Subject: Electric actuator for our globe valves

Hello,

We sell two-way and three-way globe valves for heating and cooling plant. We need an electric linear actuator that pushes and pulls their stems, about 50,000 a year.

The valve's neck is 32 mm across and 16 mm high. It has a collar 34 mm across and 3 mm thick, starting 2.6 mm above the neck's foot. The stem ends in a head 6 mm across and 1.8 mm thick, over a groove 4 mm across and 3.5 mm long. The head's top travels from 41 to 56 mm above the neck's foot. The ends vary a little between valves, so the actuator must find them itself.

It must push and pull with 500 N and cover the 15 mm in 2 to 3 minutes. If the power fails, the valve stays where it is. The supply is 24 V AC or DC, with at most 1.5 W while running. Command and position feedback are 0.5 to 10 V. Supply it with 1 m of four-core 0.75 mm² cable through an M20 x 1.5 entry. Electricians must be able to change the cable on site. They must also be able to reverse the action and start a new search for the ends without opening the housing.

Fitters often work overhead. Keep it under 1.5 kg, and within 220 mm long, 110 mm wide and 180 mm above the neck's foot, without the cable. It must fit at any angle round the neck with only a 4 mm hex key, and the stem must join and part by hand. The same key must move the valve when the power is off. Whatever has to be pressed for that should need less than 15 N, and the key must never load the stem beyond 1,000 N. The position and both ends of the stroke must be visible from outside.

Plant rooms are dusty and wet: IP54, 0 to 50 °C. Our add-on position switch has an eight-tooth splined shaft, 7.5 mm across, and needs a turning socket on top.

Regards

**Design reasoning**

**A slow, strong push that must hold by itself**

The work is small: 500 N at 0.1 mm/s is 0.05 W. The difficulty is the reduction, and holding the load without power. A rack with a 12-tooth pinion of module 1 would turn at only 0.16 rpm, some 12,000 times slower than a small motor, and the valve could push it back. A ball screw would also run back and need a brake. I choose a trapezoidal thread, Tr10 x 2. At its 9 mm pitch diameter the lead angle is atan(2/(π × 9)) = 4.0°. Greased brass on steel has a friction angle of about 6° even at a coefficient of 0.10, so it locks.

The nut turns and the spindle travels. With friction of 0.15 the thread needs 500 × 4.5 × tan 12.9° = 0.51 Nm. A plain thrust washer would add 500 × 0.15 × 10.75 mm = 0.8 Nm, more than the thread itself. So the nut runs between two needle thrust bearings, which add about 0.03 Nm.

A brushless 12 V motor at 1,960 rpm drives the nut through six spur meshes, 653 : 1. The nut turns at 3.0 rpm and the spindle covers 15 mm in 150 s. The motor needs 0.54 Nm / 653 = 0.83 mNm, or about 1.3 mNm with 7% lost in each mesh. It is rated at 2.5 mNm.

**Where the height goes**

The spindle's stop screw rises to 138 mm above the neck's foot. The motor, board and terminal box together are 50 mm high. Stacked above the spindle they would end at 188 mm, over the limit of 180. I therefore lead the gears rearward and put the motor and electronics behind the spindle. That gives 193 mm of length and 160 mm of height.

**The path of the force**

No plastic shell carries thrust. One A380 aluminium die casting forms the gear tray and both legs. At this volume it pays for its tool, and the bearing seats and gear axes are cut in one set-up. Zinc would cast as well, but at about 2.4 times the weight it would endanger the 1.5 kg.

When the spindle pushes, the nut bears upward on a stamped S355 plate, 3.04 mm thick. Its four nearest screws stand at x = ±26. Counting only 25 mm of width beside the bearing's hole, I get 250 N × 19 mm / 38.5 mm³ = 123 MPa. The plate gives about 0.1 mm, which I accept.

The spindle is turned from 303 stainless and the nut from brass. At the upper stop only 9 mm of thread is engaged: 500 / (4.5 × π × 9 × 1) = 3.9 MPa. A glass-filled polyamide bridge straddles a rail on each leg and keeps the spindle from turning. Each rail sees about 515 / (2 × 27.5) = 9 N.

**Gripping neck and stem**

A union nut would need a large spanner. Instead, two M5 screws with 4 mm sockets draw a front jaw toward a fixed rear one. Flat pads at 45° touch the neck at four places. At 5 Nm each screw pulls about 5 kN, each pad presses with 7.1 kN, and friction alone holds some 4 kN. A groove also takes the collar, so the thrust is held by shape. The front jaw stands 0.6 mm off the feet when it meets a 32 mm neck, so the feet take no clamping force. Five turns back from a clamped neck open it by 4 mm, and the collar just passes. Both jaws start as the same die casting and differ only in their screw holes.

At the stem, the head pushes two hardened catches aside and they hook under opposite sides of it. Each bears on about 3 mm², so 500 N gives 83 MPa. The pull passes through a sintered core and a cross pin: 500 / (2 × 3.1 mm²) = 80 MPa. A push goes straight from the spindle's end to the head. A black lock slides over the catches' buttons; raised, it lets two fingers free the stem. The catches are metal injection moulded, since turning or stamping would not give ramp, hook and guide tongue in one piece.

**Finding the ends, and moving by hand**

Limit switches would have to be set for each valve. I count the motor's pulses instead, and let the controller stop on current when the spindle stalls. At friction 0.10 the motor's rated torque would put about 1.2 kN on the stem, so the current limit must be set lower. The actuator's own stops lie 18 mm apart, which leaves over 1 mm beyond each end of the valve's stroke.

The thread locks, so a hand key must turn the nut. Through the whole train one turn of the key would spin the motor 169 times. The release button therefore slides one gear 4 mm down its axis, which parts it from the next wheel by 1.9 mm. It stays in mesh with the motor's pinion by 0.8 mm. A side latch keeps the button down. A magnet on the rod is to tell the board, while it has power, that the gears are apart. If they were parted and joined again without power, the count is lost unseen and a new search is needed, so the controller must start one whenever power returns.

The key turns a shaft that drives its gear through a tolerance ring slipping at 0.18 Nm. That gives 0.18 × 54/14 = 0.69 Nm at the nut: about 640 N on the stem at friction 0.15 and 820 N at 0.10. Gear and output wheel are sintered steel. The motor's rated torque could put about 75 N on their teeth, and the ring's squeeze would creep in a plastic bore. The faster gears are moulded acetal; three run on pressed-in pins and the sliding one on its rod.

**Keeping water and wires in order**

Cover, frame, lid and terminal box are moulded in PC-ABS V0. Die-cut EPDM sponge, squeezed from 1 to 0.65 mm, seals the seams. O-rings seal the shafts and a moulded boot the spindle. A dial reverses the action, and a clear key over a board switch starts a new search. The terminals have their own snap-on lid, so the electrician never opens the main housing. The terminal block pulls off its pins and is wired in the hand.

I buy the motor, thrust bearings, guide bush, tolerance ring, magnet, terminals, trimmer, switch, gland, cable, pins, clips, washers, screws and O-rings.

**Order of assembly**

Pins, bush, boot, markers and bridge go on the base. The spindle, lower bearing and nut follow, then the gears and upper bearing. The plate comes down with the motor already on it. After release spring, magnet and gear cover, the frame goes on and the leads are pressed into its clip. The board is plugged in the hand and lowered. The lid follows, then the button is pressed on its rod. Gland and cable, the bench-built coupler and the jaws come last.

**Check against the brief**

- 15 mm stroke: met, 18 mm between stops. Time: met, 150 s of the 120 to 180 allowed.
- 500 N both ways: met by calculation, at about half the motor's rated torque; to be tested.
- Holds without power: met by calculation. Vibration is the doubt, so to be tested.
- Supply and signals: terminals are there, but the board's circuit and sensors aren't in the model yet. Power is an estimated 1 W, to be measured against 1.5 W.
- Finds its ends; action and new search set from outside: dial and key are there, stall sensing waits for that circuit; to be tested.
- Cable: met, 1 m of four-core 0.75 mm², an M20 gland and a separate box.
- Size: met, 193 x 98 x 160 mm within 220 x 110 x 180. Mass: I estimate a little over 1 kg with cable; to be weighed.
- Neck at any angle, one 4 mm key, stem by hand: met; four flat pads on a round neck, 4 mm sockets, about 3.5 N of spring per catch.
- Pressing force: the spring reaches 7.8 N. Seal and tooth friction come on top, to be tested under 15 N.
- Stem load by key: 820 N at low friction, under 1,000 N only if the ring slips below 0.22 Nm. Moving 500 N at friction 0.15 takes 0.14 Nm. The ring's scatter is to be tested against both.
- Visible position: met; the bridge pushes two coloured markers along a leg.
- IP54 and 0 to 50 °C: to be tested.
- Position switch: an eight-tooth socket, 7.8 mm across for the 7.5 mm shaft, that turns 4.5 times per turn of the nut, 34 times in 15 mm. The buyer must say whether the switch's teeth and travel suit.

Weak spots that stay open: about 0.4 mm of lost motion at each reversal, by estimate, which the buyer has yet to judge. The terminals' mouths stand only 6.8 mm from the box's wall, so the cores need ferrules without collars. The plastic latch may take a set, so the ledge in the lid has a bevel that throws it out. If it fails in cycling, it needs a steel tongue.

design.py (build123d, millimetres) builds the pieces and their assembly, and ends with product, the parts list, where each made piece names the folder of its shop programs. Its other words: bodies: what moves as one, the first standing still; joins: how the copies of a body hold; joints: a tree, each at 0 in the pose drawn; after: joints that move first; stops: copies that meet at the end of a range; couples: gears, screws, belts and cables; followers: pushed along until they touch; springs: their two ends; order: each copy with the way it comes from, and how far; show: about six seconds of the product at work; stands: false if it is held, hung or bolted down; mounted: what a wall, door or bench holds; pushed: stays until it is moved on; bends: pressed aside as the other moves; part_of: the larger machine; limbs: a latch, tab or flap that bends as part of its piece; yearly: how many are made in a year; spec: the ratings, loads, sizes and flows of such a product; turn: leaves its place by turning; harnesses: wires and cables with their ends, holds and runs, cut to length; fills: oil, gas, sand, potting or vacuum in a vessel, not drawn. Part 1 of 2:

FILE: design.py
"""Linear actuator for globe valves: 24 V, 500 N, 15 mm in 150 s."""
from math import acos, copysign, cos, degrees, pi, radians, sin, tan

from build123d import *


# Housing. Its shells share one origin: the spindle's axis, at the underside of the jaws.
NOSE, HOOD_END, STEP_END, MODULE_FRONT, TAIL = -45, 38, 45, 39.5, 113.5
HOOD_X, BULGE_X, BULGE_Y, MODULE_X, FACET_X, CREASE_X = 41.5, 43, 16.5, 33, 26.5, 25.5
TOWER_X, TOWER_FRONT, TOWER_END = 34, -18.5, 35.5
BELLY, RIM, DECK, SEAM, SHOULDER, TOP = 80, 96.5, 113, 128.5, 132.5, 150
NOSE_RISE, TAIL_RISE, DECK_FALL = 3.5, 1.5, 3.5  # degrees
WALL, MODULE_WALL, CAST_WALL, LIP_TOP = 2, 2.7, 3, RIM + 2.2
GASKET, GASKET_SQUEEZED, GASKET_WIDTH, GASKET_LAND = 1, 0.65, 1.9, 0.8
GROOVES_Y, HOOK_POCKET_X, ROOF_SLOT_X = (45.5, 57, 67, 72), 20, 12.5
DIAL, DIAL_TURN, DIAL_LUG = (-18, 53), 90, 1.5
KEY, KEY_PROUD, KEY_GAP, KEY_FLANGE, SWITCH_TRAVEL, DIAPHRAGM_D, DIAPHRAGM_T = (-21, 75), 0.5, 0.3, 3.2, 0.25, 15, 0.5
BUTTON_END, BUTTON_UNDER, BUTTON_TRAVEL, LATCH_Y, LATCH_ROOT, LATCH_TOP, LATCH_HALF, LATCH_SWING = 94, 148.5, 4, 86, 131.5, 144, 3, 8
LATCH_NOSE = 0.8
LEDGE = LATCH_TOP + LATCH_NOSE - BUTTON_TRAVEL + 0.3
BOX_X0, BOX_X1, BOX_FRONT, BOX_END, BOX_BOTTOM, BOX_FLOOR, BOX_RIM, BOX_TOP = -0.5, 30, 97, 124, 120, 132, 157.5, 159.5
GLAND_X, GLAND_Z, GLAND_WALL, BOX_SEAT = (BOX_X0 + BOX_X1) / 2, 144, 5, TOP - 1.2
GLAND_NUT, GLAND_LENGTH, CABLE_D, CABLE_END = 7, 24, 6.5, BOX_END + 85

# Yoke and neck clamp
LEG_X, FLANGE_X, RAIL_X, LEG_Y, RAIL_Y, WEB_Y, LEG_TOP = 49, 45, 25.5, 11, 3, 2, 109
RAIL_WIDTH, FOOT_X, FOOT_Y, FOOT_TOP = 4, 27.5, 8.5, 17.5
POCKET_Z, POCKET_PITCH, POCKETS = 23.5, 9.5, 6
JAW_HEIGHT, JAW_DEPTH, JAW_GAP, NECK_D, NECK_BITE = 16, 32.5, 2, 32, 0.6
CLAMP_X, CLAMP_SEAT, CLAMP_THREAD, CLAMP_PITCH, JAW_OPENS = 22.5, 24.5, 11, 0.8, 4
SEAT_LIP_D, SEAT_HOLLOW_D, SEAT_LIP = 32.6, 34.6, 1.5
JAW_SCREW_X, PEG_X, SEAT_WALL, NECK_COLLAR = 35, 40.8, 3.5, (2.5, 5.7)

# Coupler, with heights from its underside
COUPLER, CAGE_X, CAGE_Y, CAGE_BULGE, CAGE_TOP = 44.5, 15, 6.5, 8.4, 15.3
ARM_UNDER, ARM_TOP, BRIDGE_TOP, LOCK_HEIGHT, LOCK_TRAVEL, MARKER_HEIGHT = 5.5, 9.5, 17.8, 5.5, 6, 8
CORE_X, CORE_Y, CORE_BORE, SLOT_Z, SLOT_HEIGHT, CROSS_PIN_Z, CORE_SEAT, BARB_Z = 13.3, 5, 6.5, 4.3, 3.1, 12.5, 1.4, 11
CATCH_T, PUSH_X, PUSH_NECK, PUSH_BACK, PUSH_Y, LOCK_Y = 3, 2.8, 1.7, CAGE_BULGE + 0.5, CAGE_BULGE + 1.5, CAGE_BULGE + 2.5
CATCH_X, CATCH_TRAVEL, HOOK_Y, CATCH_SPRING_X, WING_Y, SPRING_FLOOR, TONGUE_X, TONGUE = 6, 1.3, 4.2, 7.6, 2.8, 3.5, 4.5, 1
STEM_HEAD_D, STEM_HEAD, STEM_NECK_D, RIB_X, RIB_HEIGHT = 6, 1.8, 4, 11, 1.5

THREAD_D, LEAD, THREAD_ROOT, RETRACT, EXTEND, STOP_T, STOP_THREAD = 10, 2, 0.65, 4, 14, 2, 11.5
HUB_END, REST, BEARING_HEIGHT, JOURNAL_D, SHANK_D, COLLAR_D = 75, 86.5, 4, 15, 12, 20.5
NUT_Z, NUT_STEP, NUT_TOP, NUT_COLLAR_D, NUT_SEAT_D, NUT_FLATS = 83.5, 100, 113, 27, 19, 17
OUTPUT_Z, OUTPUT_WIDTH, PLATE_Z, PLATE_T = 94, 8, 106.1, 3.04
PLATE_TOP, SPINDLE_Z = PLATE_Z + PLATE_T, COUPLER + SLOT_Z + CATCH_T + STEM_HEAD + 0.15
PIN_D, PIN_GRIP, CROSS_PIN_D, PIN_Z, SHORT_PIN_Z, HIGH_REST, ROD_GUIDE = 3, 0.03, 2.5, 83.2, 87, 93.5, 92.3
HUB_D, GEAR_PLAY, GEAR_LAND, LAND_START = 6, 0.15, 7.5, 2
SLOW_WHEEL, MIDDLE_WHEEL, FAST_WHEEL, RELEASE_WHEEL, SOCKET_PINION = (0, 2.2), (8, 11), (8.4, 10.9), (1.3, 3.8), (2.5, 9)  # from and to, above each gear's foot
SHAFT_D, SEAT_D, PIVOT_D, PIVOT_Z, PIVOT_TOP, SHAFT_TOP, OVERRIDE_Z, SHAFT_SEAL_Z, SOCKET_SEAL_Z = 8, 5, 4, 82.5, 85.7, 146, 90, 137, 128.5
ROD_D, KNURL_D, ROD_Z, ROD_TOP, RELEASE_Z, SPRING_TOP, MAGNET_Z, ROD_SEAL_Z = 2.85, 2.5, 88.5, 148, 97.5, 121, 131.6, 136
SLIP_Z, SLIP_D, SLIP_WIDTH, PINION_Z, PINION_WIDTH = OVERRIDE_Z + 0.1, 4, 8, 96.5, 6.5
SHIFT, BACKLASH = 0.3, 0.18  # in modules

# Meshes from the nut back to the motor: module, pinion, wheel, bearing of the next axis. 653 : 1 in all
MESHES = [(0.8, 14, 54, 127), (0.6, 15, 40, 55), (0.6, 18, 45, 57), (0.6, 18, 48, 58), (0.6, 18, 48, 84), (0.5, 14, 50, 170)]
SOCKET_MESH = (0.8, 12, 54, -90)


def next_axis(at, mesh):
    module, pinion, wheel, bearing = mesh
    distance = module * (pinion + wheel) / 2
    return at[0] + distance * cos(radians(bearing)), at[1] + distance * sin(radians(bearing))


AXES = [(0, 0)]
for mesh in MESHES:
    AXES.append(next_axis(AXES[-1], mesh))
SPINDLE, OVERRIDE, SLOW, MIDDLE, FAST, RELEASE, MOTOR = AXES
SOCKET = next_axis(SPINDLE, SOCKET_MESH)

# Fastenings and board
PLATE_SCREWS = [(-26, -7.5), (26, -7.5), (-26, 7.5), (26, 7.5), (-15, 72), (-15, 98)]
NOSE_SCREWS = [(-33, -34), (33, -34)]
MODULE_SCREWS = [(-25, 64), (25, 48.5), (-26, 105.5), (26, 105.5)]
MOTOR_SCREWS = [(MOTOR[0], MOTOR[1] + y) for y in (-8.5, 8.5)]
BOARD_SCREWS = [(-12, 66), (16, 51), (-15, 104), (16.5, 97)]
BOX_SCREWS = [(8, 100.5), (19, 100.5)]
SCREW_SEAT, WASHER_T, COLUMN_TOP, POST_THREAD, MOTOR_D, MOTOR_LENGTH = 94, 0.5, 116, 8.5, 24.4, 18
BOARD_Z, BOARD_T, TERMINALS, TERMINAL_PITCH, STRIP_HEIGHT, MOTOR_PLUG, PLUG_PITCH = 135, 1.6, (12.4, 107.2), 5, 2, (-1, 90), 2
BOARD_TOP, TRIMMER_HEIGHT, SWITCH_HEIGHT = BOARD_Z + BOARD_T, 4.5, 5

# Wiring inside the housing
OUTLET_RADIUS, OUTLET_TURN, OUTLET_HEIGHT = 10, -40, 0.5  # where the leads leave the motor's back
WIRE_CLIP, CLIP_X, CLIP_Y, CLIP_WINDOW, CLIP_DRAFT, CLIP_GAP = (15, 70), 2.9, 2.5, 0.1, 4, 3  # it squeezes a sleeved bundle of 3.2
JACKET_END, GLAND_GRIP, MOUTH_Z = BOX_END + 2, BOX_END + 20, 3

CUT = Mode.SUBTRACT
DECK_PLANE = Plane(Location((0, HOOD_END, DECK), (-DECK_FALL, 0, 0)))


# Outlines are anticlockwise lists of corners, (x, y) or (x, y, radius).
def rect(x0, x1, y0, y1, r=0):
    return [(x0, y0, r), (x1, y0, r), (x1, y1, r), (x0, y1, r)]


def both_sides(half):
    return half + [(-x, *rest) for x, *rest in reversed(half)]


def four_sides(quarter):
    return both_sides([(x, -y, *r) for x, y, *r in reversed(quarter) if y] + quarter)


def inset(corners, by):
    points, moved = [Vector(c[:2]) for c in corners], []
    for k, (x, y, *r) in enumerate(corners):
        a, b = (points[k] - points[k - 1]).normalized(), (points[(k + 1) % len(points)] - points[k]).normalized()
        step = (a + b) * (by / (1 + a.dot(b)))
        radius = max(r[0] - (by if a.cross(b).Z > 0 else -by), 1.2) if any(r) else 0
        moved.append((x - step.Y, y + step.X, radius))
    return moved


HOOD_PLAN = both_sides([(FACET_X, NOSE), (HOOD_X, NOSE + 2.5, 3), (HOOD_X, HOOD_END + 0.5, 3)])
TOWER_PLAN = both_sides([(FACET_X, TOWER_FRONT), (TOWER_X, TOWER_FRONT + 1.5, 2), (TOWER_X, TOWER_END - 1.5, 2), (FACET_X, TOWER_END)])
MODULE_PLAN = both_sides([(FACET_X, MODULE_FRONT), (MODULE_X, MODULE_FRONT + 1.5, 2), (MODULE_X, TAIL, 3)])
RIM_PLAN = both_sides([(FACET_X, NOSE), (HOOD_X, NOSE + 2.5, 3.5), (HOOD_X, -BULGE_Y), (BULGE_X, 2 - BULGE_Y), (BULGE_X, BULGE_Y - 2), (HOOD_X, BULGE_Y),
                       (HOOD_X, STEP_END, 3.5), (MODULE_X, STEP_END, 1), (MODULE_X, TAIL, 3.5)])
LIP_PLAN = inset(both_sides([*RIM_PLAN[:2], *[(x, 0.85 * y) for x, y in RIM_PLAN[2:6]], RIM_PLAN[6], (MODULE_X, STEP_END), (MODULE_X, TAIL - 0.3, 3.5)]), WALL + 0.1)
MODULE_GASKET_PLAN = inset(MODULE_PLAN, GASKET_LAND + 0.1)
BUTTON_PLAN = [(9, 83, 1.5), (35.7, 77, 1.5), (35.7, BUTTON_END, 1.5), (9, BUTTON_END, 1.5)]
CAGE_PLAN = four_sides([(CAGE_X, 0), (CAGE_X - 0.1, CAGE_Y, 0.5), (8.3, CAGE_Y), (6, CAGE_BULGE, 3)])
PLATE_PLAN = both_sides([(34, -18, 5), (34, 13, 3), (25, 22, 3), (25, 32, 3), (21, 36, 3), (21, 104, 4)])
CATCH_PLAN = [(-PUSH_NECK, -HOOK_Y - 2 * CATCH_TRAVEL), (-PUSH_NECK, -PUSH_BACK), (-PUSH_X, -PUSH_BACK), (-PUSH_X, -PUSH_Y, 0.8), (PUSH_X, -PUSH_Y, 0.8),
              (PUSH_X, -PUSH_BACK), (PUSH_NECK, -PUSH_BACK), (PUSH_NECK, -7.5, 0.3), (CATCH_X, -CORE_Y - 0.1), (9, -CORE_Y - 0.1, 0.3), (9, -WING_Y), (CATCH_X, -WING_Y, 0.2),
              (CATCH_X, 3.9, 1), (5.2, 7 - CATCH_TRAVEL, 0.5), (2.2, 7 - CATCH_TRAVEL, 0.3), (2.2, HOOK_Y, 0.3), (0.05, HOOK_Y), (0.05, -HOOK_Y - 2 * CATCH_TRAVEL)]
BOARD_PLAN = [(-28, 45), (21, 45), (21, 81.5), (10, 81.5), (10, 93.5), (22, 93.5), (22, 110.2), (-20.5, 110.2), (-20.5, 100),
              (-28, 100), (-28, 69), (-20.5, 69), (-20.5, 59.5), (-28, 59.5)]


# Features, for use inside a BuildPart
def outline(corners):
    with BuildSketch() as sketch:
        Polygon(*[c[:2] for c in corners], align=None)
        for x, y, *r in corners:
            if any(r):
                fillet(sketch.vertices().sort_by_distance((x, y, 0))[0], r[0])
    return sketch.face()


def pad(corners, start, end, draft=0, mode=Mode.ADD, plane=Plane.XY):
    """An outline extruded from start to end along the plane's normal; it narrows by the draft on its way."""
    way = plane.z_dir * (end - start)
    solid = Solid.extrude(plane.offset(start) * outline(corners), way)
    if draft:
        sides = [f for f in solid.faces() if abs(f.normal_at().dot(plane.z_dir)) < 0.5]
        solid = solid.draft(sides, Plane(plane.offset(start).origin, z_dir=way), draft)
    add(solid, mode=mode)


def turned(profile, places=((0, 0),), mode=Mode.ADD):
    """A profile of (diameter, z), revolved about an upright axis at each place."""
    corners = [(0, profile[0][1]), *[(d / 2, *rest) for d, *rest in profile], (0, profile[-1][1])]
    solid = Solid.revolve(Plane.XZ * outline(corners), 360, Axis.Z)
    with Locations(*places):
        add(solid, mode=mode)


def boss(d, start, end, places=((0, 0),), draft=0, mode=Mode.ADD):
    turned([(d, start), (d - 2 * abs(end - start) * tan(radians(draft)), end)], places, mode)


def hole(d, start, end, places=((0, 0),), draft=0):
    boss(d, start, end, places, draft, CUT)


def along_y(x, z):
    return Location((x, 0, z), (-90, 0, 0))


def teeth(module, count, shift, phase, z0, z1, pointed):
    """Spur teeth of 20 degrees; one points along phase. Each flank is an arc through three points of the involute"""
    pitch, pressure = module * count / 2, radians(20)
    base, root, tip = pitch * cos(pressure), pitch + module * (shift - 1.3), pitch + module * (shift + 1)
    foot = max(base, root + 0.2 * module)

    def point(radius, tooth, side, flare=0):
        roll = acos(min(base / radius, 1))
        half = (pi / 2 + 2 * shift * tan(pressure) - BACKLASH / 2) / count + tan(pressure) - pressure - tan(roll) + roll
        return Vector(radius, 0, z0).rotate(Axis.Z, phase + 360 * tooth / count + side * degrees(half + flare / radius))

    edges = []
    for k in range(count):
        for side in (-1, 1):
            edges.append(Edge.make_line(point(root, k, side, 0.1 * module), point(foot, k, side)))
            edges.append(Edge.make_three_point_arc(*[point(r, k, side) for r in (foot, (foot + tip) / 2, tip)]))
        edges.append(Edge.make_line(point(tip, k, -1), point(tip, k, 1)))
        edges.append(Edge.make_line(point(root, k, 1, 0.1 * module), point(root, k + 1, -1, 0.1 * module)))
    extrude(Face(Wire(edges)), z1 - z0, dir=(0, 0, 1))
    if pointed:  # at the upper (1) or lower (-1) end, so that they slide into mesh
        end = z1 if pointed > 0 else z0
        with BuildPart(mode=CUT), PolarLocations(0, count, phase):
            for side in (-1, 1):
                bevel = [(-0.1 * side, end + 0.15 * pointed), (0.75 * side, end - 0.7 * pointed), (0.75 * side, end + 0.15 * pointed)]
                pad(bevel[::side * pointed], root + 0.1, tip + 0.1, plane=Plane.YZ)


def wheel(mesh, z0, z1, pointed=0):
    module, _, count, bearing = mesh
    teeth(module, count, -SHIFT, bearing, z0, z1, pointed)


def pinion(mesh, z0, z1, pointed=0, wheel_turn=0):
    module, count, wheel_count, bearing = mesh
    teeth(module, count, SHIFT, bearing + 180 + (180 - wheel_turn * wheel_count) / count, z0, z1, pointed)


# Castings
BELLY_PLANES = [Plane(Location((0, 0, BELLY), (rise, 0, 0))) for rise in (-NOSE_RISE, TAIL_RISE)]


def tray():
    """The base's tray. Sides and belly lean away from the die's parting at y = 0."""
    plans = [[(FACET_X, NOSE), (HOOD_X, NOSE + 2.5), (HOOD_X + 0.5, 0)], [(HOOD_X + 0.5, 0), (HOOD_X, STEP_END)], [(MODULE_X + 1.2, 0), (MODULE_X, TAIL)]]
    with BuildPart() as whole:
        for k, plan in enumerate(plans):
            with BuildPart() as tub:
                pad(both_sides(plan), RIM, BELLY - 1, 1)
                split(bisect_by=BELLY_PLANES[k > 0])
                fillet([e for e in tub.edges() if e.center().Z < RIM - 1 and abs(e.center().Y) > 2 and not (abs(abs(e.center().X) - FACET_X) < 1)], 3.5)
    return whole.part


def tray_room(wall=CAST_WALL):
    with BuildPart() as part:
        pad([(x, y, 2.5 if r else 1.2) for x, y, r in inset(LIP_PLAN, wall - 1.85)], LIP_TOP, BELLY, 1.5)
        for belly in BELLY_PLANES:
            split(bisect_by=belly.offset(wall))
        floor = [e for f in part.faces() if f.normal_at().Z < -0.5 for e in f.edges()]
        fillet([e for e in floor if floor.count(e) == 1], 1.5)
    return part.part


def leg():
    """The right leg: flange, web, guide rail, a row of pockets, and a foot with a socket for each jaw's peg."""
    with BuildPart() as part:
        pad([(FLANGE_X - 1, 0), (FLANGE_X + 1, 0), (LEG_X, 6), (LEG_X, RIM + 1), (FLANGE_X, RIM + 1), (FLANGE_X, 6)], 0, LEG_Y, 2, plane=Plane.XZ)
        pad(rect(RAIL_X + 1, FLANGE_X + 1, 10, BELLY + 1), 0, WEB_Y, 3, plane=Plane.XZ)
        pad(rect(37, FLANGE_X + 1.5, 10, RIM + 1), 0, 3.3, 3, plane=Plane.XZ)
        pad([(RAIL_X, JAW_HEIGHT + 0.4), (RAIL_X + RAIL_WIDTH, JAW_HEIGHT + 0.4), (RAIL_X + RAIL_WIDTH, BELLY + 1), (RAIL_X - 5, BELLY + 1), (RAIL_X, BELLY - 3, 4)],
            0, RAIL_Y, 3, plane=Plane.XZ)
        for z in (POCKET_Z + k * POCKET_PITCH for k in range(POCKETS)):
            pad(rect(38, FLANGE_X, z - 3, z + 3, 1.6), 3.3, 1.5, 20, CUT, Plane.XZ)
            boss(4, -2, 1 - LEG_Y, [along_y(FLANGE_X + 0.5, z + POCKET_PITCH / 2)], 8)  # gusset
        mirror(about=Plane.XZ)
        for face in (FOOT_Y - NECK_BITE, -FOOT_Y):  # the front face stands back, so that the front jaw meets the valve's neck first
            pad([(FOOT_X, 0, 1), (FLANGE_X + 0.8, 0), (FLANGE_X + 0.8, FOOT_TOP), (FOOT_X, FOOT_TOP, 2)], 0, face, 2, plane=Plane.XZ)
            for pocket in (rect(PEG_X - 2, PEG_X + 2, 3, JAW_HEIGHT - 3, 1), rect(30.5, 37, 1.5, 4, 1), rect(30.5, 37, 12, 15.3, 1)):
                pad(pocket, face, copysign(1.5, face), 4, CUT, Plane.XZ)
    return part.part


CLAMP_HOLES, JAW_HOLES = [[along_y(side * x, JAW_HEIGHT / 2) for side in (-1, 1)] for x in (CLAMP_X, JAW_SCREW_X)]


def make_base():
    case_screws = NOSE_SCREWS + MODULE_SCREWS
    horn = [(FLANGE_X + 0.4, -LEG_Y), (LEG_X - 0.4, -LEG_Y), (LEG_X, 0), (LEG_X - 0.4, LEG_Y), (FLANGE_X + 0.4, LEG_Y), (FLANGE_X, 0)]
    with BuildPart() as part:
        add(leg())
        mirror(about=Plane.YZ)
        for side in (-1, 1):
            pad(rect(-BULGE_X - 0.5, BULGE_X + 0.5, BELLY - 0.5, RIM + 5, 3), 0, side * BULGE_Y, 1.5, plane=Plane.XZ)
        split(bisect_by=Plane.XY.offset(RIM), keep=Keep.BOTTOM)
        add(tray())
        pad(LIP_PLAN, RIM, LIP_TOP, 3)  # the lip holds the gasket and centres the cover
        with PolarLocations(0, 2):
            pad(horn, RIM, LEG_TOP, 1.5)
        with BuildPart(mode=CUT):  # the room, less the hub, posts and bosses that stand in it
            add(tray_room())
            hole(28, REST, BELLY, draft=-3)
            hole(7, REST, BELLY, [SLOW, MIDDLE], -3)
            hole(7, PIVOT_TOP, BELLY, [OVERRIDE], -3)
            hole(6, HIGH_REST, BELLY, [FAST, SOCKET], -2)
            hole(6, ROD_GUIDE, BELLY, [RELEASE], -2)
            hole(4.5, PINION_Z - 0.5, BELLY, [MOTOR], -2)  # keeps the pinion on the motor's shaft
            for x, y in case_screws:
                out_x, out_y = copysign(10, x), 0 if 0 < y < 100 else copysign(10, y)
                with Locations((x + out_x / 2, y + out_y / 2)):
                    pad(four_sides([(10.6, 5.6 + abs(out_y) / 2, 5)]), RIM, BELLY, -2, CUT)
            pad(rect(11.5, 32, NOSE - 1, NOSE + 7.5, 1.5), BELLY + 9, BELLY, -3, CUT)
        pad(rect(14, 26, BELLY - 2, BELLY + 6, 1.2), -NOSE, -NOSE - 5, 4, CUT, Plane.XZ)  # notch under the nose
        turned([(21, HUB_END), (22, HUB_END + 1), (22, HUB_END + 2), (COLLAR_D, HUB_END + 2.5), (COLLAR_D, BELLY + 1)])  # collar for the boot
        boss(6.2, PLATE_Z, BELLY + 2.7, PLATE_SCREWS, -1.2)
        hole(7.4, SCREW_SEAT, BELLY, case_screws, -2.5)
        hole(3.4, RIM, SCREW_SEAT, case_screws, -3)
        hole(JOURNAL_D, HUB_END, REST)
        hole(PIN_D - PIN_GRIP, PIN_Z, HIGH_REST, [SLOW, MIDDLE, FAST])
        hole(PIN_D - PIN_GRIP, SHORT_PIN_Z, HIGH_REST, [SOCKET])
        hole(PIN_D - PIN_GRIP, ROD_Z - BUTTON_TRAVEL - 0.5, ROD_GUIDE, [RELEASE])
        hole(PIVOT_D, PIVOT_Z, PIVOT_TOP, [OVERRIDE])
        hole(3, PLATE_Z, PLATE_Z - POST_THREAD, PLATE_SCREWS)
        hole(2.5, PLATE_Z, PLATE_Z - POST_THREAD - 1.5, PLATE_SCREWS)
        hole(5, FOOT_Y, FOOT_Y - CLAMP_THREAD, JAW_HOLES)
        hole(4.2, FOOT_Y, -FOOT_Y, JAW_HOLES)
    return part.part


def jaw_casting():
    """Half of the clamp. Two pads at 45 degrees grip a valve neck of 32, and a groove takes its collar of 34 x 3."""
    middle, vee = JAW_HEIGHT / 2, NECK_D / 2 / cos(radians(45))
    with BuildPart() as part:
        pad(both_sides([(10, -JAW_DEPTH, 100), (30, 1.5 - JAW_DEPTH, 60), (41, 4 - JAW_DEPTH, 0.8), (FLANGE_X, -LEG_Y - 1, 0.5), (43.3, -LEG_Y - 1), (43, -FOOT_Y),
                        (FOOT_X - 0.3, -FOOT_Y), (FOOT_X - 1.3, -JAW_GAP, 0.8)]), 0, JAW_HEIGHT)
        pad(rect(-50, 50, 0, JAW_HEIGHT), JAW_GAP, JAW_DEPTH + 1, 0.9, Mode.INTERSECT, Plane.XZ)
        with BuildPart(mode=CUT):
            pad(rect(1, 29, 2.1, JAW_HEIGHT - 2.1, 1.8), JAW_DEPTH, CLAMP_SEAT, 8, plane=Plane.XZ)
            pad(rect(2.3, 16.8, 3.6, JAW_HEIGHT - 3.6, 1.5), CLAMP_SEAT, 11, 2.5, plane=Plane.XZ)  # cored deeper beside the screw
            pad(rect(JAW_SCREW_X - 4.9, JAW_SCREW_X + 4.9, 1.8, JAW_HEIGHT - 1.8, 2), JAW_DEPTH, FOOT_Y + CAST_WALL, 1.2, plane=Plane.XZ)
            mirror(about=Plane.YZ)
            hole(SEAT_HOLLOW_D + 2 * SEAT_WALL, 0, JAW_HEIGHT)
        with BuildPart(mode=CUT):  # the seat: hollow between its lips, with relieved corners
            boss(SEAT_LIP_D, 0, JAW_HEIGHT)
            boss(SEAT_HOLLOW_D, NECK_COLLAR[0], JAW_HEIGHT - SEAT_LIP)
            for side in (-1, 1):
                pad([(side * x, y) for x, y in ((8.5, 8.5 - vee), (8, -19), (19, 19 - vee))][::side], 0, JAW_HEIGHT, mode=CUT)
            boss(SEAT_HOLLOW_D, *NECK_COLLAR)
            pad(both_sides([(14.8, -6.5), (19, 0)]), 0, JAW_HEIGHT)
        with GridLocations(2 * PEG_X, 0, 2, 1):
            pad(rect(-1.5, 1.5, middle - 4.85, middle + 4.85, 1), FOOT_Y, FOOT_Y - 4, 4, plane=Plane.XZ)  # pegs line it up with the feet
    return part.part


def make_front_jaw():
    with BuildPart() as part:
        add(jaw_casting())
        hole(5.5, -CLAMP_SEAT, 0, CLAMP_HOLES)
    return part.part


def make_rear_jaw():
    with BuildPart() as part:
        add(jaw_casting())
        hole(4.2, -CLAMP_SEAT, 0, CLAMP_HOLES)
        hole(5, -JAW_GAP - CLAMP_THREAD, 0, CLAMP_HOLES)
        hole(5.5, -FOOT_Y - CAST_WALL, -FOOT_Y, JAW_HOLES)  # two screws into the feet carry the thrust
    return part.part


# Housing mouldings
def crowned(plan, z0, z1, draft, fall, edge, crease=CREASE_X):
    """A drafted block whose roof falls away outside the creases, with rounded top edges."""
    with BuildPart() as part:
        pad(plan, z0, z1, draft)
        for side in (-1, 1):
            split(bisect_by=Plane(Location((side * crease, 0, z1), (0, side * fall, 0))), keep=Keep.BOTTOM)
        roof = [e for f in part.faces() if f.normal_at().Z > 0.5 for e in f.edges()]
        if edge:
            fillet([e for e in roof if roof.count(e) == 1], edge)
    return part.part


def cover_form(wall=0):
    """The gear cover's outside, or with a wall the room in it: hood, side bulges, tower, step and sloping deck."""
    z0, edge = RIM + GASKET_SQUEEZED, 0 if wall else 1
    with BuildPart() as part:
        pad(inset(rect(-HOOD_X, HOOD_X, 25, STEP_END, 3), wall), z0, DECK + 2, 1.5)
        split(bisect_by=DECK_PLANE.offset(-wall), keep=Keep.BOTTOM)
        if edge:
            fillet(part.faces().sort_by(Axis.Z)[-1].edges(), edge)
        pad(inset(rect(-MODULE_X, MODULE_X, 25, TAIL, 3), wall), z0, DECK + 2, 0.6)
        split(bisect_by=DECK_PLANE.offset(-wall * 1.25), keep=Keep.BOTTOM)
        add(crowned(inset(HOOD_PLAN, wall), z0, SHOULDER - wall, 1.5, 10, edge))
        add(crowned(inset(rect(-BULGE_X, BULGE_X, -BULGE_Y, BULGE_Y, 3), wall), z0, SHOULDER + 1.2 - wall, 1.5, 10, edge))
        add(crowned(inset(TOWER_PLAN, wall), SHOULDER - 6, TOP - wall, 1, 12, edge))
    return part.part


def dimple(at, d):
    with Locations((*at, TOP + 2 * d - d / 16)):
        Sphere(2 * d, rotation=(90, 0, 0), mode=CUT)


def make_gear_cover():
    with BuildPart() as part:
        add(cover_form())
        with BuildPart(mode=CUT):  # the room, less what stands in it
            add(cover_form(WALL))
            hole(6.5, RIM, SHOULDER, NOSE_SCREWS + MODULE_SCREWS, -0.5)
            hole(16, SOCKET_SEAL_Z - 3, SHOULDER, [SOCKET], -1)
            hole(12.5, SHAFT_SEAL_Z - 3, TOP, [OVERRIDE], -1)
            with GridLocations(2 * ROOF_SLOT_X, 0, 2, 1):
                pad(rect(-5.5, 5.5, SOCKET[1] - 5.5, SOCKET[1] + 5.5, 1), SHOULDER, SHOULDER - 3.8, 1, CUT)
            with GridLocations(2 * HOOK_POCKET_X, 0, 2, 1):
                pad(rect(-5, 5, TOWER_FRONT + 0.5, TOWER_FRONT + 4.1, 0.8), TOP, SHOULDER - WALL, 0.5, CUT)
        boss(6.5, RIM, RIM + GASKET_SQUEEZED, NOSE_SCREWS + MODULE_SCREWS, -0.5)
        pad(rect(-21.6, 21.6, 46, 107, 3), DECK + 1, DECK - 10, 1, CUT)
        boss(6.3, COLUMN_TOP, DECK - 5, MODULE_SCREWS, -1)
        gasket_seat(DECK_PLANE.location * Pos(0, -HOOD_END))
        hole(3.3, COLUMN_TOP, RIM, MODULE_SCREWS, -0.5)
        turned([(3.7, RIM), (3.3, COLUMN_TOP), (2.45, COLUMN_TOP + 1), (2.2, SHOULDER - 4)], NOSE_SCREWS, CUT)
        turned([(13.2, SOCKET_SEAL_Z - 3), (12.6, SOCKET_SEAL_Z - 1), (12.6, SHOULDER - WALL), (10.3, SHOULDER - WALL), (10.3, SHOULDER)], [SOCKET], CUT)
        turned([(9.8, SHAFT_SEAL_Z - 3), (9.05, SHAFT_SEAL_Z - 1.5), (9.3, TOP - 0.5), (10.2, TOP)], [OVERRIDE], CUT)
        with GridLocations(2 * ROOF_SLOT_X, 0, 2, 1):  # slots and pockets
            pad(rect(-2.4, 2.4, SOCKET[1] - 4, SOCKET[1] + 4), SHOULDER, SHOULDER - 2.5, 2, CUT)
        with GridLocations(2 * HOOK_POCKET_X, 0, 2, 1):
            pad(rect(-3.2, 3.2, SHOULDER + 2, SHOULDER + 6.3), -TOWER_FRONT, -TOWER_FRONT - 2.7, 3, CUT, Plane.XZ)
        dimple((0, 17.5), 8)
    return part.part


def band(plan, width, z0, z1):
    with BuildPart() as part:
        pad(plan, z0, z1)
        pad(inset(plan, width), z0, z1, mode=CUT)
    return part.part


def gasket_seat(place):
    """A groove for the gasket, and inside it a lip that centres the next shell"""
    groove_width = MODULE_WALL + 0.1 - GASKET_LAND
    plan = inset(MODULE_PLAN, GASKET_LAND + groove_width)
    with BuildPart(mode=Mode.PRIVATE) as lip:
        pad(plan, 0, 1.3, 5)
        pad(inset(plan, 1.2), 0, 1.3, -5, CUT)
        with Locations(*MODULE_SCREWS):
            pad(rect(-9, 9, -9, 9), 0, 1.3, -5, CUT)
    add(place * band(inset(MODULE_PLAN, GASKET_LAND), groove_width, -GASKET_SQUEEZED, 0), mode=CUT)
    add(place * lip.part)


def make_base_gasket():
    with BuildPart() as part:
        pad(RIM_PLAN, 0, GASKET)
        pad(LIP_PLAN, 0, GASKET, mode=CUT)
    return part.part


def make_module_gasket():
    return band(MODULE_GASKET_PLAN, GASKET_WIDTH, 0, GASKET)


def wire_clip():
    """A hook over a window in the shelf, and a rib that faces it. The sleeve of the motor's leads is pressed down between them"""
    side, top, tip = CLIP_GAP / 2, CLIP_GAP + 1.8, CLIP_WINDOW - CLIP_GAP * tan(radians(CLIP_DRAFT))
    slot = [(-side, 0), (side, 0, 1), (side + 0.1, top - 1), (side + 0.5, top), (tip - 1, top), (tip, top - 1), (tip, CLIP_GAP), (0.1 - side, CLIP_GAP, 1)]
    with Locations((*WIRE_CLIP, SEAM)):
        pad(rect(-CLIP_X, CLIP_X, -CLIP_Y, CLIP_Y), 0, top, CLIP_DRAFT)
        pad(slot, -CLIP_Y, CLIP_Y, 0, CUT, Plane.XZ)
        pad(rect(-side, CLIP_WINDOW, -CLIP_Y, CLIP_Y), 0, -WALL, -CLIP_DRAFT, CUT)


def make_motor_frame():
    with BuildPart() as part:
        pad(MODULE_PLAN, SEAM, DECK - 6, 0.5)
        pad(inset(MODULE_PLAN, MODULE_WALL + 0.1), SEAM - WALL, DECK - 6, -0.5, CUT)
        split(bisect_by=DECK_PLANE)
        gasket_seat(Pos(0, 0, SEAM))  # the shelf and all on it
        boss(6.3, COLUMN_TOP, SEAM - WALL, MODULE_SCREWS, -0.5)
        hole(3.3, SEAM, COLUMN_TOP, MODULE_SCREWS, -0.5)
        boss(4.8, BOARD_Z, SEAM, BOARD_SCREWS, -1)
        hole(1.75, BOARD_Z, SEAM, BOARD_SCREWS)
        boss(9.8, ROD_SEAL_Z, SEAM, [RELEASE], -0.5)  # a turret over the magnet carries the rod's seal
        turned([(7.2, SEAM - WALL), (7, ROD_SEAL_Z - 1.2), (3.4, ROD_SEAL_Z - 1.2), (3.4, ROD_SEAL_Z)], [RELEASE], CUT)
        hole(MOTOR_D + 1.2, SEAM, SEAM - WALL, [MOTOR])  # the motor's plug is passed up through it
        wire_clip()
    return part.part


def lid_room():
    return crowned(inset(MODULE_PLAN, MODULE_WALL), SEAM, TOP - WALL, 1, 40, 0, CREASE_X + 1.5)


def make_lid():
    floor = BUTTON_UNDER - BUTTON_TRAVEL - 0.3
    with BuildPart() as part:
        add(crowned(MODULE_PLAN, SEAM, TOP, 1, 12, 1))
        with BuildPart(mode=CUT):  # the room, less what stands in it
            add(lid_room())
            pad(inset(BUTTON_PLAN, -2.2), TOP, floor - WALL, 1, CUT)
            pad(rect(BOX_X0 - WALL, MODULE_X, BUTTON_END, TAIL), TOP, BOX_SEAT - WALL, 1, CUT)
            hole(6.2, SEAM, TOP, MODULE_SCREWS, -0.5)
            hole(10, ROD_SEAL_Z, TOP, [RELEASE], -1)
            hole(15.5, TOP - 6, TOP, [DIAL], -1)
            hole(DIAPHRAGM_D, TOP - KEY_FLANGE, TOP, [KEY], -1)
            pad(rect(29, MODULE_X, LATCH_Y - LATCH_HALF - 2.2, LATCH_Y + LATCH_HALF + 2.2, 1), floor, LEDGE - 7.5, 1, CUT)
        pad(inset(BUTTON_PLAN, -0.3), floor, TOP, -1, CUT)
        turned([(d, ROD_SEAL_Z + z) for d, z in ((6, 0), (5.3, 0.5), (5.3, 1.9), (3.3, 1.9), (3.3, 3), (6.8, 3))] + [(7, floor)], [RELEASE], CUT)
        hole(2.45, SEAM, TOP - 3, MODULE_SCREWS, 0.5)
        turned([(12.9, TOP - 6), (12.5, TOP - 4.5), (12.5, TOP - WALL), (10.3, TOP - WALL), (10.3, TOP)], [DIAL], CUT)
        with Locations(DIAL):  # the dial's lug swings in this gap
            pad(rect(-DIAL_LUG, 8.5, -DIAL_LUG, 8.5), TOP - 6, TOP - 4.3, mode=CUT)
        turned([(11.8, TOP - KEY_FLANGE), (11.8, TOP - WALL), (5, TOP - WALL), (5, TOP)], [KEY], CUT)
        # A level seat for the terminal box; a groove in it and a rebate in the rear wall take a bead of adhesive all round the opening
        pad(rect(BOX_X0 - 0.1, MODULE_X, BOX_FRONT - 0.1, BOX_END, 1.5), BOX_SEAT, TOP, -1, CUT)
        add(band(inset(BOX_PLAN, 0.6), 1, BOX_SEAT - 0.5, BOX_SEAT), mode=CUT)
        pad(rect(BOX_X0 + 1.3, BOX_X1 - 1.3, TAIL - 0.5, BOX_END), BOX_FLOOR - 1.3, TOP, -1, CUT)
        hole(2.5, BOX_SEAT - WALL, BOX_SEAT, BOX_SCREWS)
        pad(rect(TERMINALS[0] - 10.25, TERMINALS[0] + 10.25, TERMINALS[1] - 4.3, TAIL + 1), BOARD_TOP + 1, TOP, -0.5, CUT)
        with BuildPart(mode=CUT):  # side grooves
            for y in GROOVES_Y:
                pad([(31.6, 133.5), (34, 133.5), (34, TOP), (32.2, TOP), (32.4, 138.5), (31.6, 138.5)], -y - 1.3, 1.3 - y, plane=Plane.XZ)
                pad([(31.4, 145), (34, 145), (34, TOP), (30, TOP)], -y - 1.7, 1.7 - y, plane=Plane.XZ)
            mirror(about=Plane.YZ)
        pocket = [(30.8, LEDGE - 6), (MODULE_X, LEDGE - 6), (MODULE_X, LEDGE + 1.2), (32.15, LEDGE), (32, LEDGE), (32.05, floor), (30.75, floor), (30.8, LEDGE)]
        # The latch's nose rises behind the ledge; unless it is pushed right in, the ledge's bevel throws it out again
        pad(pocket, -LATCH_Y - LATCH_HALF - 0.6, LATCH_HALF + 0.6 - LATCH_Y, 0, CUT, Plane.XZ)
        dimple((3.5, 84.5), 5)
    return part.part


def make_release_button():
    face = BUTTON_PLAN[1][0]
    with BuildPart() as part:
        pad(BUTTON_PLAN, SEAM + 1, BUTTON_UNDER + 1.8, 0.5)
        fillet(part.faces().sort_by(Axis.Z)[-1].edges(), 1)
        pad(rect(0, MODULE_X + 0.4, 70, 100), SEAM + 1, BUTTON_UNDER, 1.3, CUT)
        pad(rect(30, face - 1.4, LATCH_Y - 6.3, LATCH_Y + 6.3), SEAM + 1, LATCH_TOP + 1.5, 0.5, CUT)
        with Locations((0, LATCH_Y)):  # a window leaves the latch standing as a tongue
            pad(both_sides([(LATCH_HALF, LATCH_TOP), (LATCH_HALF, LATCH_ROOT), (5, LATCH_ROOT), (5, LATCH_TOP + 1.5)]), face, MODULE_X, 0, CUT, Plane.YZ)
            pad(rect(-4, 4, LATCH_ROOT, LATCH_TOP), face, face - 0.4, 0, CUT, Plane.YZ)
        with Locations((face, LATCH_Y, LATCH_TOP)):  # the tongue's rib and hook
            pad([(-0.8, -9), (-0.1, -3), (-0.1, 0), (-0.8, 0)], -0.6, 0.6, plane=Plane.XZ)
            pad([(-1.3, -2.4), (-1.3, 0), (-2.2, 0), (-2.2, LATCH_NOSE), (-2.4, LATCH_NOSE), (-2.7, LATCH_NOSE - 0.2), (-2.7, -1)],
                -LATCH_HALF, LATCH_HALF, plane=Plane.XZ)
        boss(6, BUTTON_UNDER - 5, BUTTON_UNDER, [RELEASE], -1)
        turned([(ROD_D + 0.4, BUTTON_UNDER - 5), (KNURL_D - 0.08, BUTTON_UNDER - 4.4), (KNURL_D - 0.08, ROD_TOP)], [RELEASE], CUT)
    return part.part


def make_dial():
    height = TOP - BOARD_TOP - TRIMMER_HEIGHT
    with BuildPart() as part:
        turned([(3.4, 0), (3.6, height - 5.7), (12.2, height - 5.7), (12.2, height - 4.1), (10, height - 4.1), (10, height - 2), (9.9, height)])
        turned([(3.6, height - 2.2), (3.6, height - 5.7), (7, height - 5.7), (6.8, height - 2.2)], mode=CUT)
        boss(3.4, 0, height - 2, draft=-1)
        pad(rect(5, 7.6, -DIAL_LUG, DIAL_LUG), height - 5.7, height - 4.5)  # stop lug
        pad(rect(-1.4, 1.4, -0.5, 0.5), 0, -2.5)  # blade for the trimmer's slot
        pad([(-3.8, -0.5), (1.2, -0.5), (1.2, -1.5), (4, 0), (1.2, 1.5), (1.2, 0.5), (-3.8, 0.5)], height, height - 1, mode=CUT)  # screwdriver slot
    return part.part


def make_adaption_key():
    tip = BOARD_TOP + SWITCH_HEIGHT + KEY_GAP - TOP
    with BuildPart() as part:
        turned([(3.1, tip), (3.3, -KEY_FLANGE), (7, -KEY_FLANGE), (7, -WALL), (4.75, -WALL), (4.7, KEY_PROUD, 0.5)])
    return part.part


def make_key_diaphragm():
    """Stuck under the lid by its rim, it seals the key's hole and holds the key up"""
    with BuildPart() as part:
        boss(DIAPHRAGM_D, 0, DIAPHRAGM_T)
        hole(3, 0, DIAPHRAGM_T)
    return part.part


BOX_PLAN = rect(BOX_X0, BOX_X1, BOX_FRONT, BOX_END, 1.5)
BOX_ROOM = rect(BOX_X0 + 2.6, BOX_X1 - 2.6, BOX_FRONT + 2.6, BOX_END - GLAND_WALL, 3.5)
BOX_SADDLE = [(BOX_FRONT - 1, BOX_BOTTOM), *[(TAIL + 0.05 - (z - SEAM) * tan(radians(1)), z) for z in (BOX_BOTTOM, BOX_SEAT)], (BOX_FRONT - 1, BOX_SEAT)]
CHEEK = [(BOX_FRONT + 4, BOX_RIM), (BOX_END + 1, GLAND_Z + 1), (BOX_END + 1, BOX_RIM)]
CHEEK_T, EAR_X, EAR_Y = 1.3, 2.3, 3.7
BOX_BARB_Z, BOX_SEAL_Z, BOX_SEAL_GAP, SPIGOT_END = 152, 156, 1.2, 154.3


def barbs(y0, y1, play=0, mode=Mode.ADD):
    """A barb inside each cheek, sloped both ways so that the lid snaps on and is prised off"""
    for x, way in ((BOX_X0 + CHEEK_T, 1), (BOX_X1 - CHEEK_T, -1)):
        barb = [(-0.2, -1.6 - play), (0.45 + play, -0.5 - play), (0.45 + play, -0.2), (-0.2, 0.7 + 2 * play)]
        pad([(x + way * out, BOX_BARB_Z + up) for out, up in barb][::way], -y0, -y1, 0, mode, Plane.XZ)


def make_terminal_box():
    with BuildPart() as part:
        pad(BOX_PLAN, BOX_RIM, BOX_TOP, 1)  # two ears flank the lid's front edge
        fillet(part.faces().sort_by(Axis.Z)[-1].edges(), 1.2)
        pad(rect(BOX_X0 + EAR_X, BOX_X1 - EAR_X, BOX_FRONT - 1, BOX_END), BOX_RIM, BOX_TOP, -1, CUT)
        pad(rect(BOX_X0 - 1, BOX_X1 + 1, BOX_FRONT + EAR_Y, BOX_END + 1), BOX_RIM, BOX_TOP, -1, CUT)
        pad(BOX_PLAN, BOX_RIM, BOX_BOTTOM, 0.5)
        pad(BOX_ROOM, BOX_RIM, BOX_FLOOR, 0.5, CUT)
        pad(inset(BOX_ROOM, -0.25), BOX_RIM, BOX_RIM - 0.6, 30, CUT)  # lead-in for the seal
        pad(BOX_ROOM, BOX_BOTTOM, BOX_FLOOR - MODULE_WALL, 0.5, CUT)
        boss(4.8, SPIGOT_END - 0.3, BOX_SEAT, BOX_SCREWS, -0.5)
        pad(BOX_SADDLE, BOX_X0, BOX_X1, 0, CUT, Plane.YZ)
        hole(1.8, BOX_SEAT, SPIGOT_END, BOX_SCREWS, 0.6)
        with BuildPart(mode=CUT):  # rebates for the lid's cheeks
            pad(CHEEK, BOX_X0 - 1, BOX_X1 + 1, plane=Plane.YZ)
            pad(rect(BOX_X0 + CHEEK_T + 0.1, BOX_X1 - CHEEK_T - 0.1, BOX_FRONT, BOX_END + 2), BOX_RIM, GLAND_Z, -0.6, CUT)
        barbs(BOX_END - 8.5, BOX_END, 0.05, CUT)
        pad(rect(BOX_X0 + 3, BOX_X1 - 4, BOX_RIM - 2.8, BOX_RIM), -BOX_FRONT, -BOX_FRONT - 1.3, 0, CUT, Plane.XZ)  # slot to prise the lid off
        pad(rect(BOX_X0 + 3, BOX_X1 - 4, BOX_FRONT - 1, BOX_FRONT + 0.5), BOX_SEAT, BOX_RIM, 1, CUT)
        hole(20, BOX_END - GLAND_WALL - 1, BOX_END, [along_y(GLAND_X, GLAND_Z)])  # EN 62444 M20 x 1.5
    return part.part


def make_terminal_lid():
    with BuildPart() as part:
        pad(rect(BOX_X0, BOX_X1, BOX_FRONT, BOX_END), GLAND_Z, BOX_TOP, 0.5)
        fillet(part.faces().sort_by(Axis.Z)[-1].edges(), 1.2)
        pad([(BOX_FRONT - 1, GLAND_Z), (BOX_END + 1, GLAND_Z), *CHEEK[1::-1], (BOX_FRONT - 1, BOX_RIM)], BOX_X0, BOX_X1, 0, CUT, Plane.YZ)
        pad(rect(BOX_X0 + CHEEK_T, BOX_X1 - CHEEK_T, BOX_FRONT, BOX_END + 1), BOX_RIM, GLAND_Z, -0.5, CUT)
        with Locations((BOX_X0, BOX_FRONT), (BOX_X1, BOX_FRONT)):
            pad(four_sides([(EAR_X + 0.2, EAR_Y + 0.3)]), BOX_RIM, BOX_TOP, -1, CUT)
        with BuildPart():  # spigot with a groove for the seal
            pad(inset(BOX_ROOM, 0.3), BOX_RIM, SPIGOT_END, 0.5)
            pad(inset(BOX_ROOM, BOX_SEAL_GAP + 1.2), BOX_RIM, SPIGOT_END, -1, CUT)
            add(band(BOX_ROOM, BOX_SEAL_GAP, BOX_SEAL_Z - 0.95, BOX_SEAL_Z + 0.95), mode=CUT)
        barbs(BOX_END - 8, BOX_END - 2)
    return part.part


BOOT_FOLDS = [(11.6, 11), (17.5, 7.8), (17.5, 6.4), (10.5, 5.2), (10.5, 3.9), (16.3, 2.9), (16.3, 1.5), (7, 0.6)]
BOOT_Z, BOOT_HEIGHT, BOOT_GRIP, BOOT_GROOVE_D, BOOT_BEAD = 66.6, 12.9, 0.3, 10.5, 1.3


def make_boot():
    """A bellows: its cuff snaps over the base's collar, and its bead travels in the spindle's groove."""
    cuff = COLLAR_D / 2 - BOOT_GRIP
    with BuildPart() as part:
        with BuildSketch(Plane.XZ):
            with BuildLine():
                Polyline(BOOT_FOLDS)
                offset(amount=0.5)
            make_face()
            add(outline([(cuff, 10.9), (12.3, 10.2), (12.3, BOOT_HEIGHT), (cuff, BOOT_HEIGHT)]))
            add(outline(rect(BOOT_GROOVE_D / 2 - BOOT_GRIP, 7.5, 0, BOOT_BEAD)))
        revolve(axis=Axis.Z)
    return part.part


# Drive. Thread, bearings, journals, teeth, shaft seals and stem catches are greased for life
def from_foot(profile):
    return [(d, z - profile[0][1]) for d, z in profile]


SHANK_END, SHANK_TOP, THREAD_TOP, RELIEF_D = COUPLER + BRIDGE_TOP + 0.15, NUT_STEP - RETRACT, NUT_TOP + EXTEND, 7.3
SPINDLE_PROFILE = from_foot([
    (CORE_BORE - 0.63, SPINDLE_Z), (CORE_BORE - 0.03, SPINDLE_Z + 0.3), (CORE_BORE - 0.03, SHANK_END), (SHANK_D - 1.05, SHANK_END),
    (SHANK_D - 0.05, SHANK_END + 1), (SHANK_D - 0.05, SHANK_TOP), (RELIEF_D, SHANK_TOP), (RELIEF_D, SHANK_TOP + 4), (THREAD_D, SHANK_TOP + 4),
    (THREAD_D, THREAD_TOP - 1.3), (RELIEF_D, THREAD_TOP)])
NUT_PROFILE = from_foot([
    (JOURNAL_D - 0.66, NUT_Z), (JOURNAL_D - 0.06, NUT_Z + 0.3), (JOURNAL_D - 0.06, REST + BEARING_HEIGHT), (NUT_COLLAR_D, REST + BEARING_HEIGHT),
    (NUT_COLLAR_D, OUTPUT_Z), (NUT_SEAT_D - 0.1, OUTPUT_Z), (NUT_SEAT_D - 0.1, OUTPUT_Z + OUTPUT_WIDTH - 0.5), (JOURNAL_D - 0.06, OUTPUT_Z + OUTPUT_WIDTH - 0.5),
    (JOURNAL_D - 0.06, NUT_TOP - 0.5), (JOURNAL_D - 1.06, NUT_TOP)])
GEAR_TOP, ROD_COLLAR = PLATE_Z - 0.4, ROD_GUIDE + BUTTON_TRAVEL
SHAFT_PROFILE = from_foot([
    (PIVOT_D - 0.7, PIVOT_Z), (PIVOT_D - 0.1, PIVOT_Z + 0.3), (PIVOT_D - 0.1, REST), (SLIP_D, REST + 1), (SLIP_D, SLIP_Z + SLIP_WIDTH + 0.2),
    (SEAT_D - 0.05, SLIP_Z + SLIP_WIDTH + 1), (SEAT_D - 0.05, GEAR_TOP + 0.2), (SHAFT_D - 0.1, GEAR_TOP + 0.2),
    (SHAFT_D - 0.1, SHAFT_TOP - 0.5), (SHAFT_D - 0.7, SHAFT_TOP)])
ROD_PROFILE = from_foot([
    (ROD_D - 0.6, ROD_Z), (ROD_D, ROD_Z + 0.5), (ROD_D, ROD_COLLAR), (5, ROD_COLLAR), (5, RELEASE_Z), (ROD_D, RELEASE_Z),
    (ROD_D, ROD_TOP - 5), (KNURL_D, ROD_TOP - 4.3), (KNURL_D, ROD_TOP - 0.4), (KNURL_D - 0.5, ROD_TOP)])
ROD_CLIPS = (PLATE_Z - 0.6, SPRING_TOP, MAGNET_Z - 0.6, MAGNET_Z + 2.1)
SEAL_GROOVE_D, HEX_KEY, HEX_DEPTH = 6.5, 4.05, 5
# Diameter, from and to: for the DIN 6799 clip that carries gear and tolerance ring, and for the O-ring
SHAFT_GROOVES = [(d, z - PIVOT_Z, z + width - PIVOT_Z) for d, z, width in ((3.2, OVERRIDE_Z - 0.6, 0.65), (SEAL_GROOVE_D, SHAFT_SEAL_Z - 1, 2))]


def groove(d, z0, z1):
    with BuildPart() as ring:
        boss(30, z0, z1)
        hole(d, z0, z1)
    add(ring.part, mode=CUT)


def hexagon(across_flats):
    return [(across_flats / 3 ** 0.5 * cos(k * pi / 3), across_flats / 3 ** 0.5 * sin(k * pi / 3)) for k in range(6)]

def thread_groove(root_d, open_d, origin, z0, z1):
    """The right-hand groove of the trapezoidal thread, a turn at a time from z0 to z1."""
    half = THREAD_ROOT / 2 + abs(open_d - root_d) / 2 * tan(radians(15))
    section = [(root_d / 2, -THREAD_ROOT / 2), (open_d / 2, -half), (open_d / 2, half), (root_d / 2, THREAD_ROOT / 2)]
    turn = Solid.sweep(Plane.XZ * outline(section), Edge.make_helix(LEAD, LEAD, THREAD_D / 2), is_frenet=True)
    for z in range(z0, z1, LEAD):
        add(Pos(0, 0, z - origin) * turn, mode=CUT)


def make_spindle():
    top = THREAD_TOP - SPINDLE_Z
    with BuildPart() as part:
        turned(SPINDLE_PROFILE)
        thread_groove(THREAD_D - LEAD - 0.5, THREAD_D + 0.2, SPINDLE_Z, NUT_STEP - LEAD, THREAD_TOP)
        groove(BOOT_GROOVE_D, BOOT_Z - SPINDLE_Z, BOOT_Z + BOOT_BEAD - SPINDLE_Z)
        hole(5, top, top - STOP_THREAD)  # for the stop washer's screw
        hole(4.2, top, top - STOP_THREAD - 2)
        hole(CROSS_PIN_D, -5, 5, [along_y(0, COUPLER + CROSS_PIN_Z - SPINDLE_Z)])
    return part.part


def make_drive_nut():
    with BuildPart() as part:
        turned(NUT_PROFILE)
        hole(THREAD_D - LEAD, 0, NUT_TOP - NUT_Z)
        hole(SHANK_D + 0.4, 0, NUT_STEP - NUT_Z)  # room for the shank, and the thread's store of grease
        thread_groove(THREAD_D + 0.5, THREAD_D - LEAD - 0.2, NUT_Z, NUT_STEP - 3, NUT_TOP + LEAD)
        with PolarLocations(0, 2):
            pad(rect(-10, 10, NUT_FLATS / 2 - 0.05, 12), OUTPUT_Z - NUT_Z, NUT_TOP - NUT_Z, mode=CUT)
    return part.part


def make_output_gear():
    with BuildPart() as part:
        wheel(MESHES[0], 0, OUTPUT_WIDTH)
        with BuildSketch():
            Circle(NUT_SEAT_D / 2)
            Rectangle(NUT_SEAT_D + 1, NUT_FLATS, mode=Mode.INTERSECT)
        extrude(amount=OUTPUT_WIDTH, mode=CUT)
    return part.part


def make_override_gear():
    with BuildPart() as part:
        wheel(MESHES[1], 0, 3.5)
        pinion(MESHES[0], 3.5, GEAR_TOP - OVERRIDE_Z)
        hole(SEAT_D, 0, GEAR_TOP - OVERRIDE_Z)
    return part.part


def make_override_shaft():
    with BuildPart() as part:
        turned(SHAFT_PROFILE)
        for sizes in SHAFT_GROOVES:
            groove(*sizes)
        pad(hexagon(HEX_KEY), SHAFT_TOP - PIVOT_Z, SHAFT_TOP - PIVOT_Z - HEX_DEPTH, mode=CUT)  # for an ISO 2936 key of 4
    return part.part


def bearing_bore(pin_d, start, length):
    """A straight land from start, relieved and drafted toward both ends."""
    d, end = pin_d + GEAR_PLAY, min(start + GEAR_LAND, length)
    hole(d, start, end)
    for z0, z1 in ((start, 0), (end, length)):
        if z0 != z1:
            turned([(d + 0.3, z0), (d + 0.6, z1)], mode=CUT)


def cluster(stage, pinion_span, wheel_span, length, land=0, pin_d=PIN_D):
    """A gear whose pinion drives that stage, and whose wheel is driven by the next."""
    with BuildPart() as part:
        pinion(MESHES[stage], *pinion_span)
        wheel(MESHES[stage + 1], *wheel_span)
        boss(HUB_D, length, wheel_span[1], draft=-0.7)
        boss(HUB_D, 0, 2, draft=-2)
        bearing_bore(pin_d, land, length)
    return part.part


def make_slow_gear():
    return cluster(1, (SLOW_WHEEL[1], 7.5), SLOW_WHEEL, GEAR_TOP - REST)


def make_middle_gear():
    return cluster(2, (0, MIDDLE_WHEEL[0]), MIDDLE_WHEEL, GEAR_TOP - REST, LAND_START)


def make_fast_gear():
    return cluster(3, (1, FAST_WHEEL[0]), (*FAST_WHEEL, -1), GEAR_TOP - HIGH_REST, LAND_START)


def make_release_gear():
    return cluster(4, (RELEASE_WHEEL[1], 6.5, 1), RELEASE_WHEEL, ROD_CLIPS[0] - 0.2 - RELEASE_Z, pin_d=ROD_D)


def make_motor_pinion():
    with BuildPart() as part:
        pinion(MESHES[5], 0, PINION_WIDTH)
        with BuildPart(mode=CUT):
            boss(1.94, 0, PINION_WIDTH)
            pad(rect(0.7, 2, -2, 2), 0, PINION_WIDTH, mode=CUT)
    return part.part
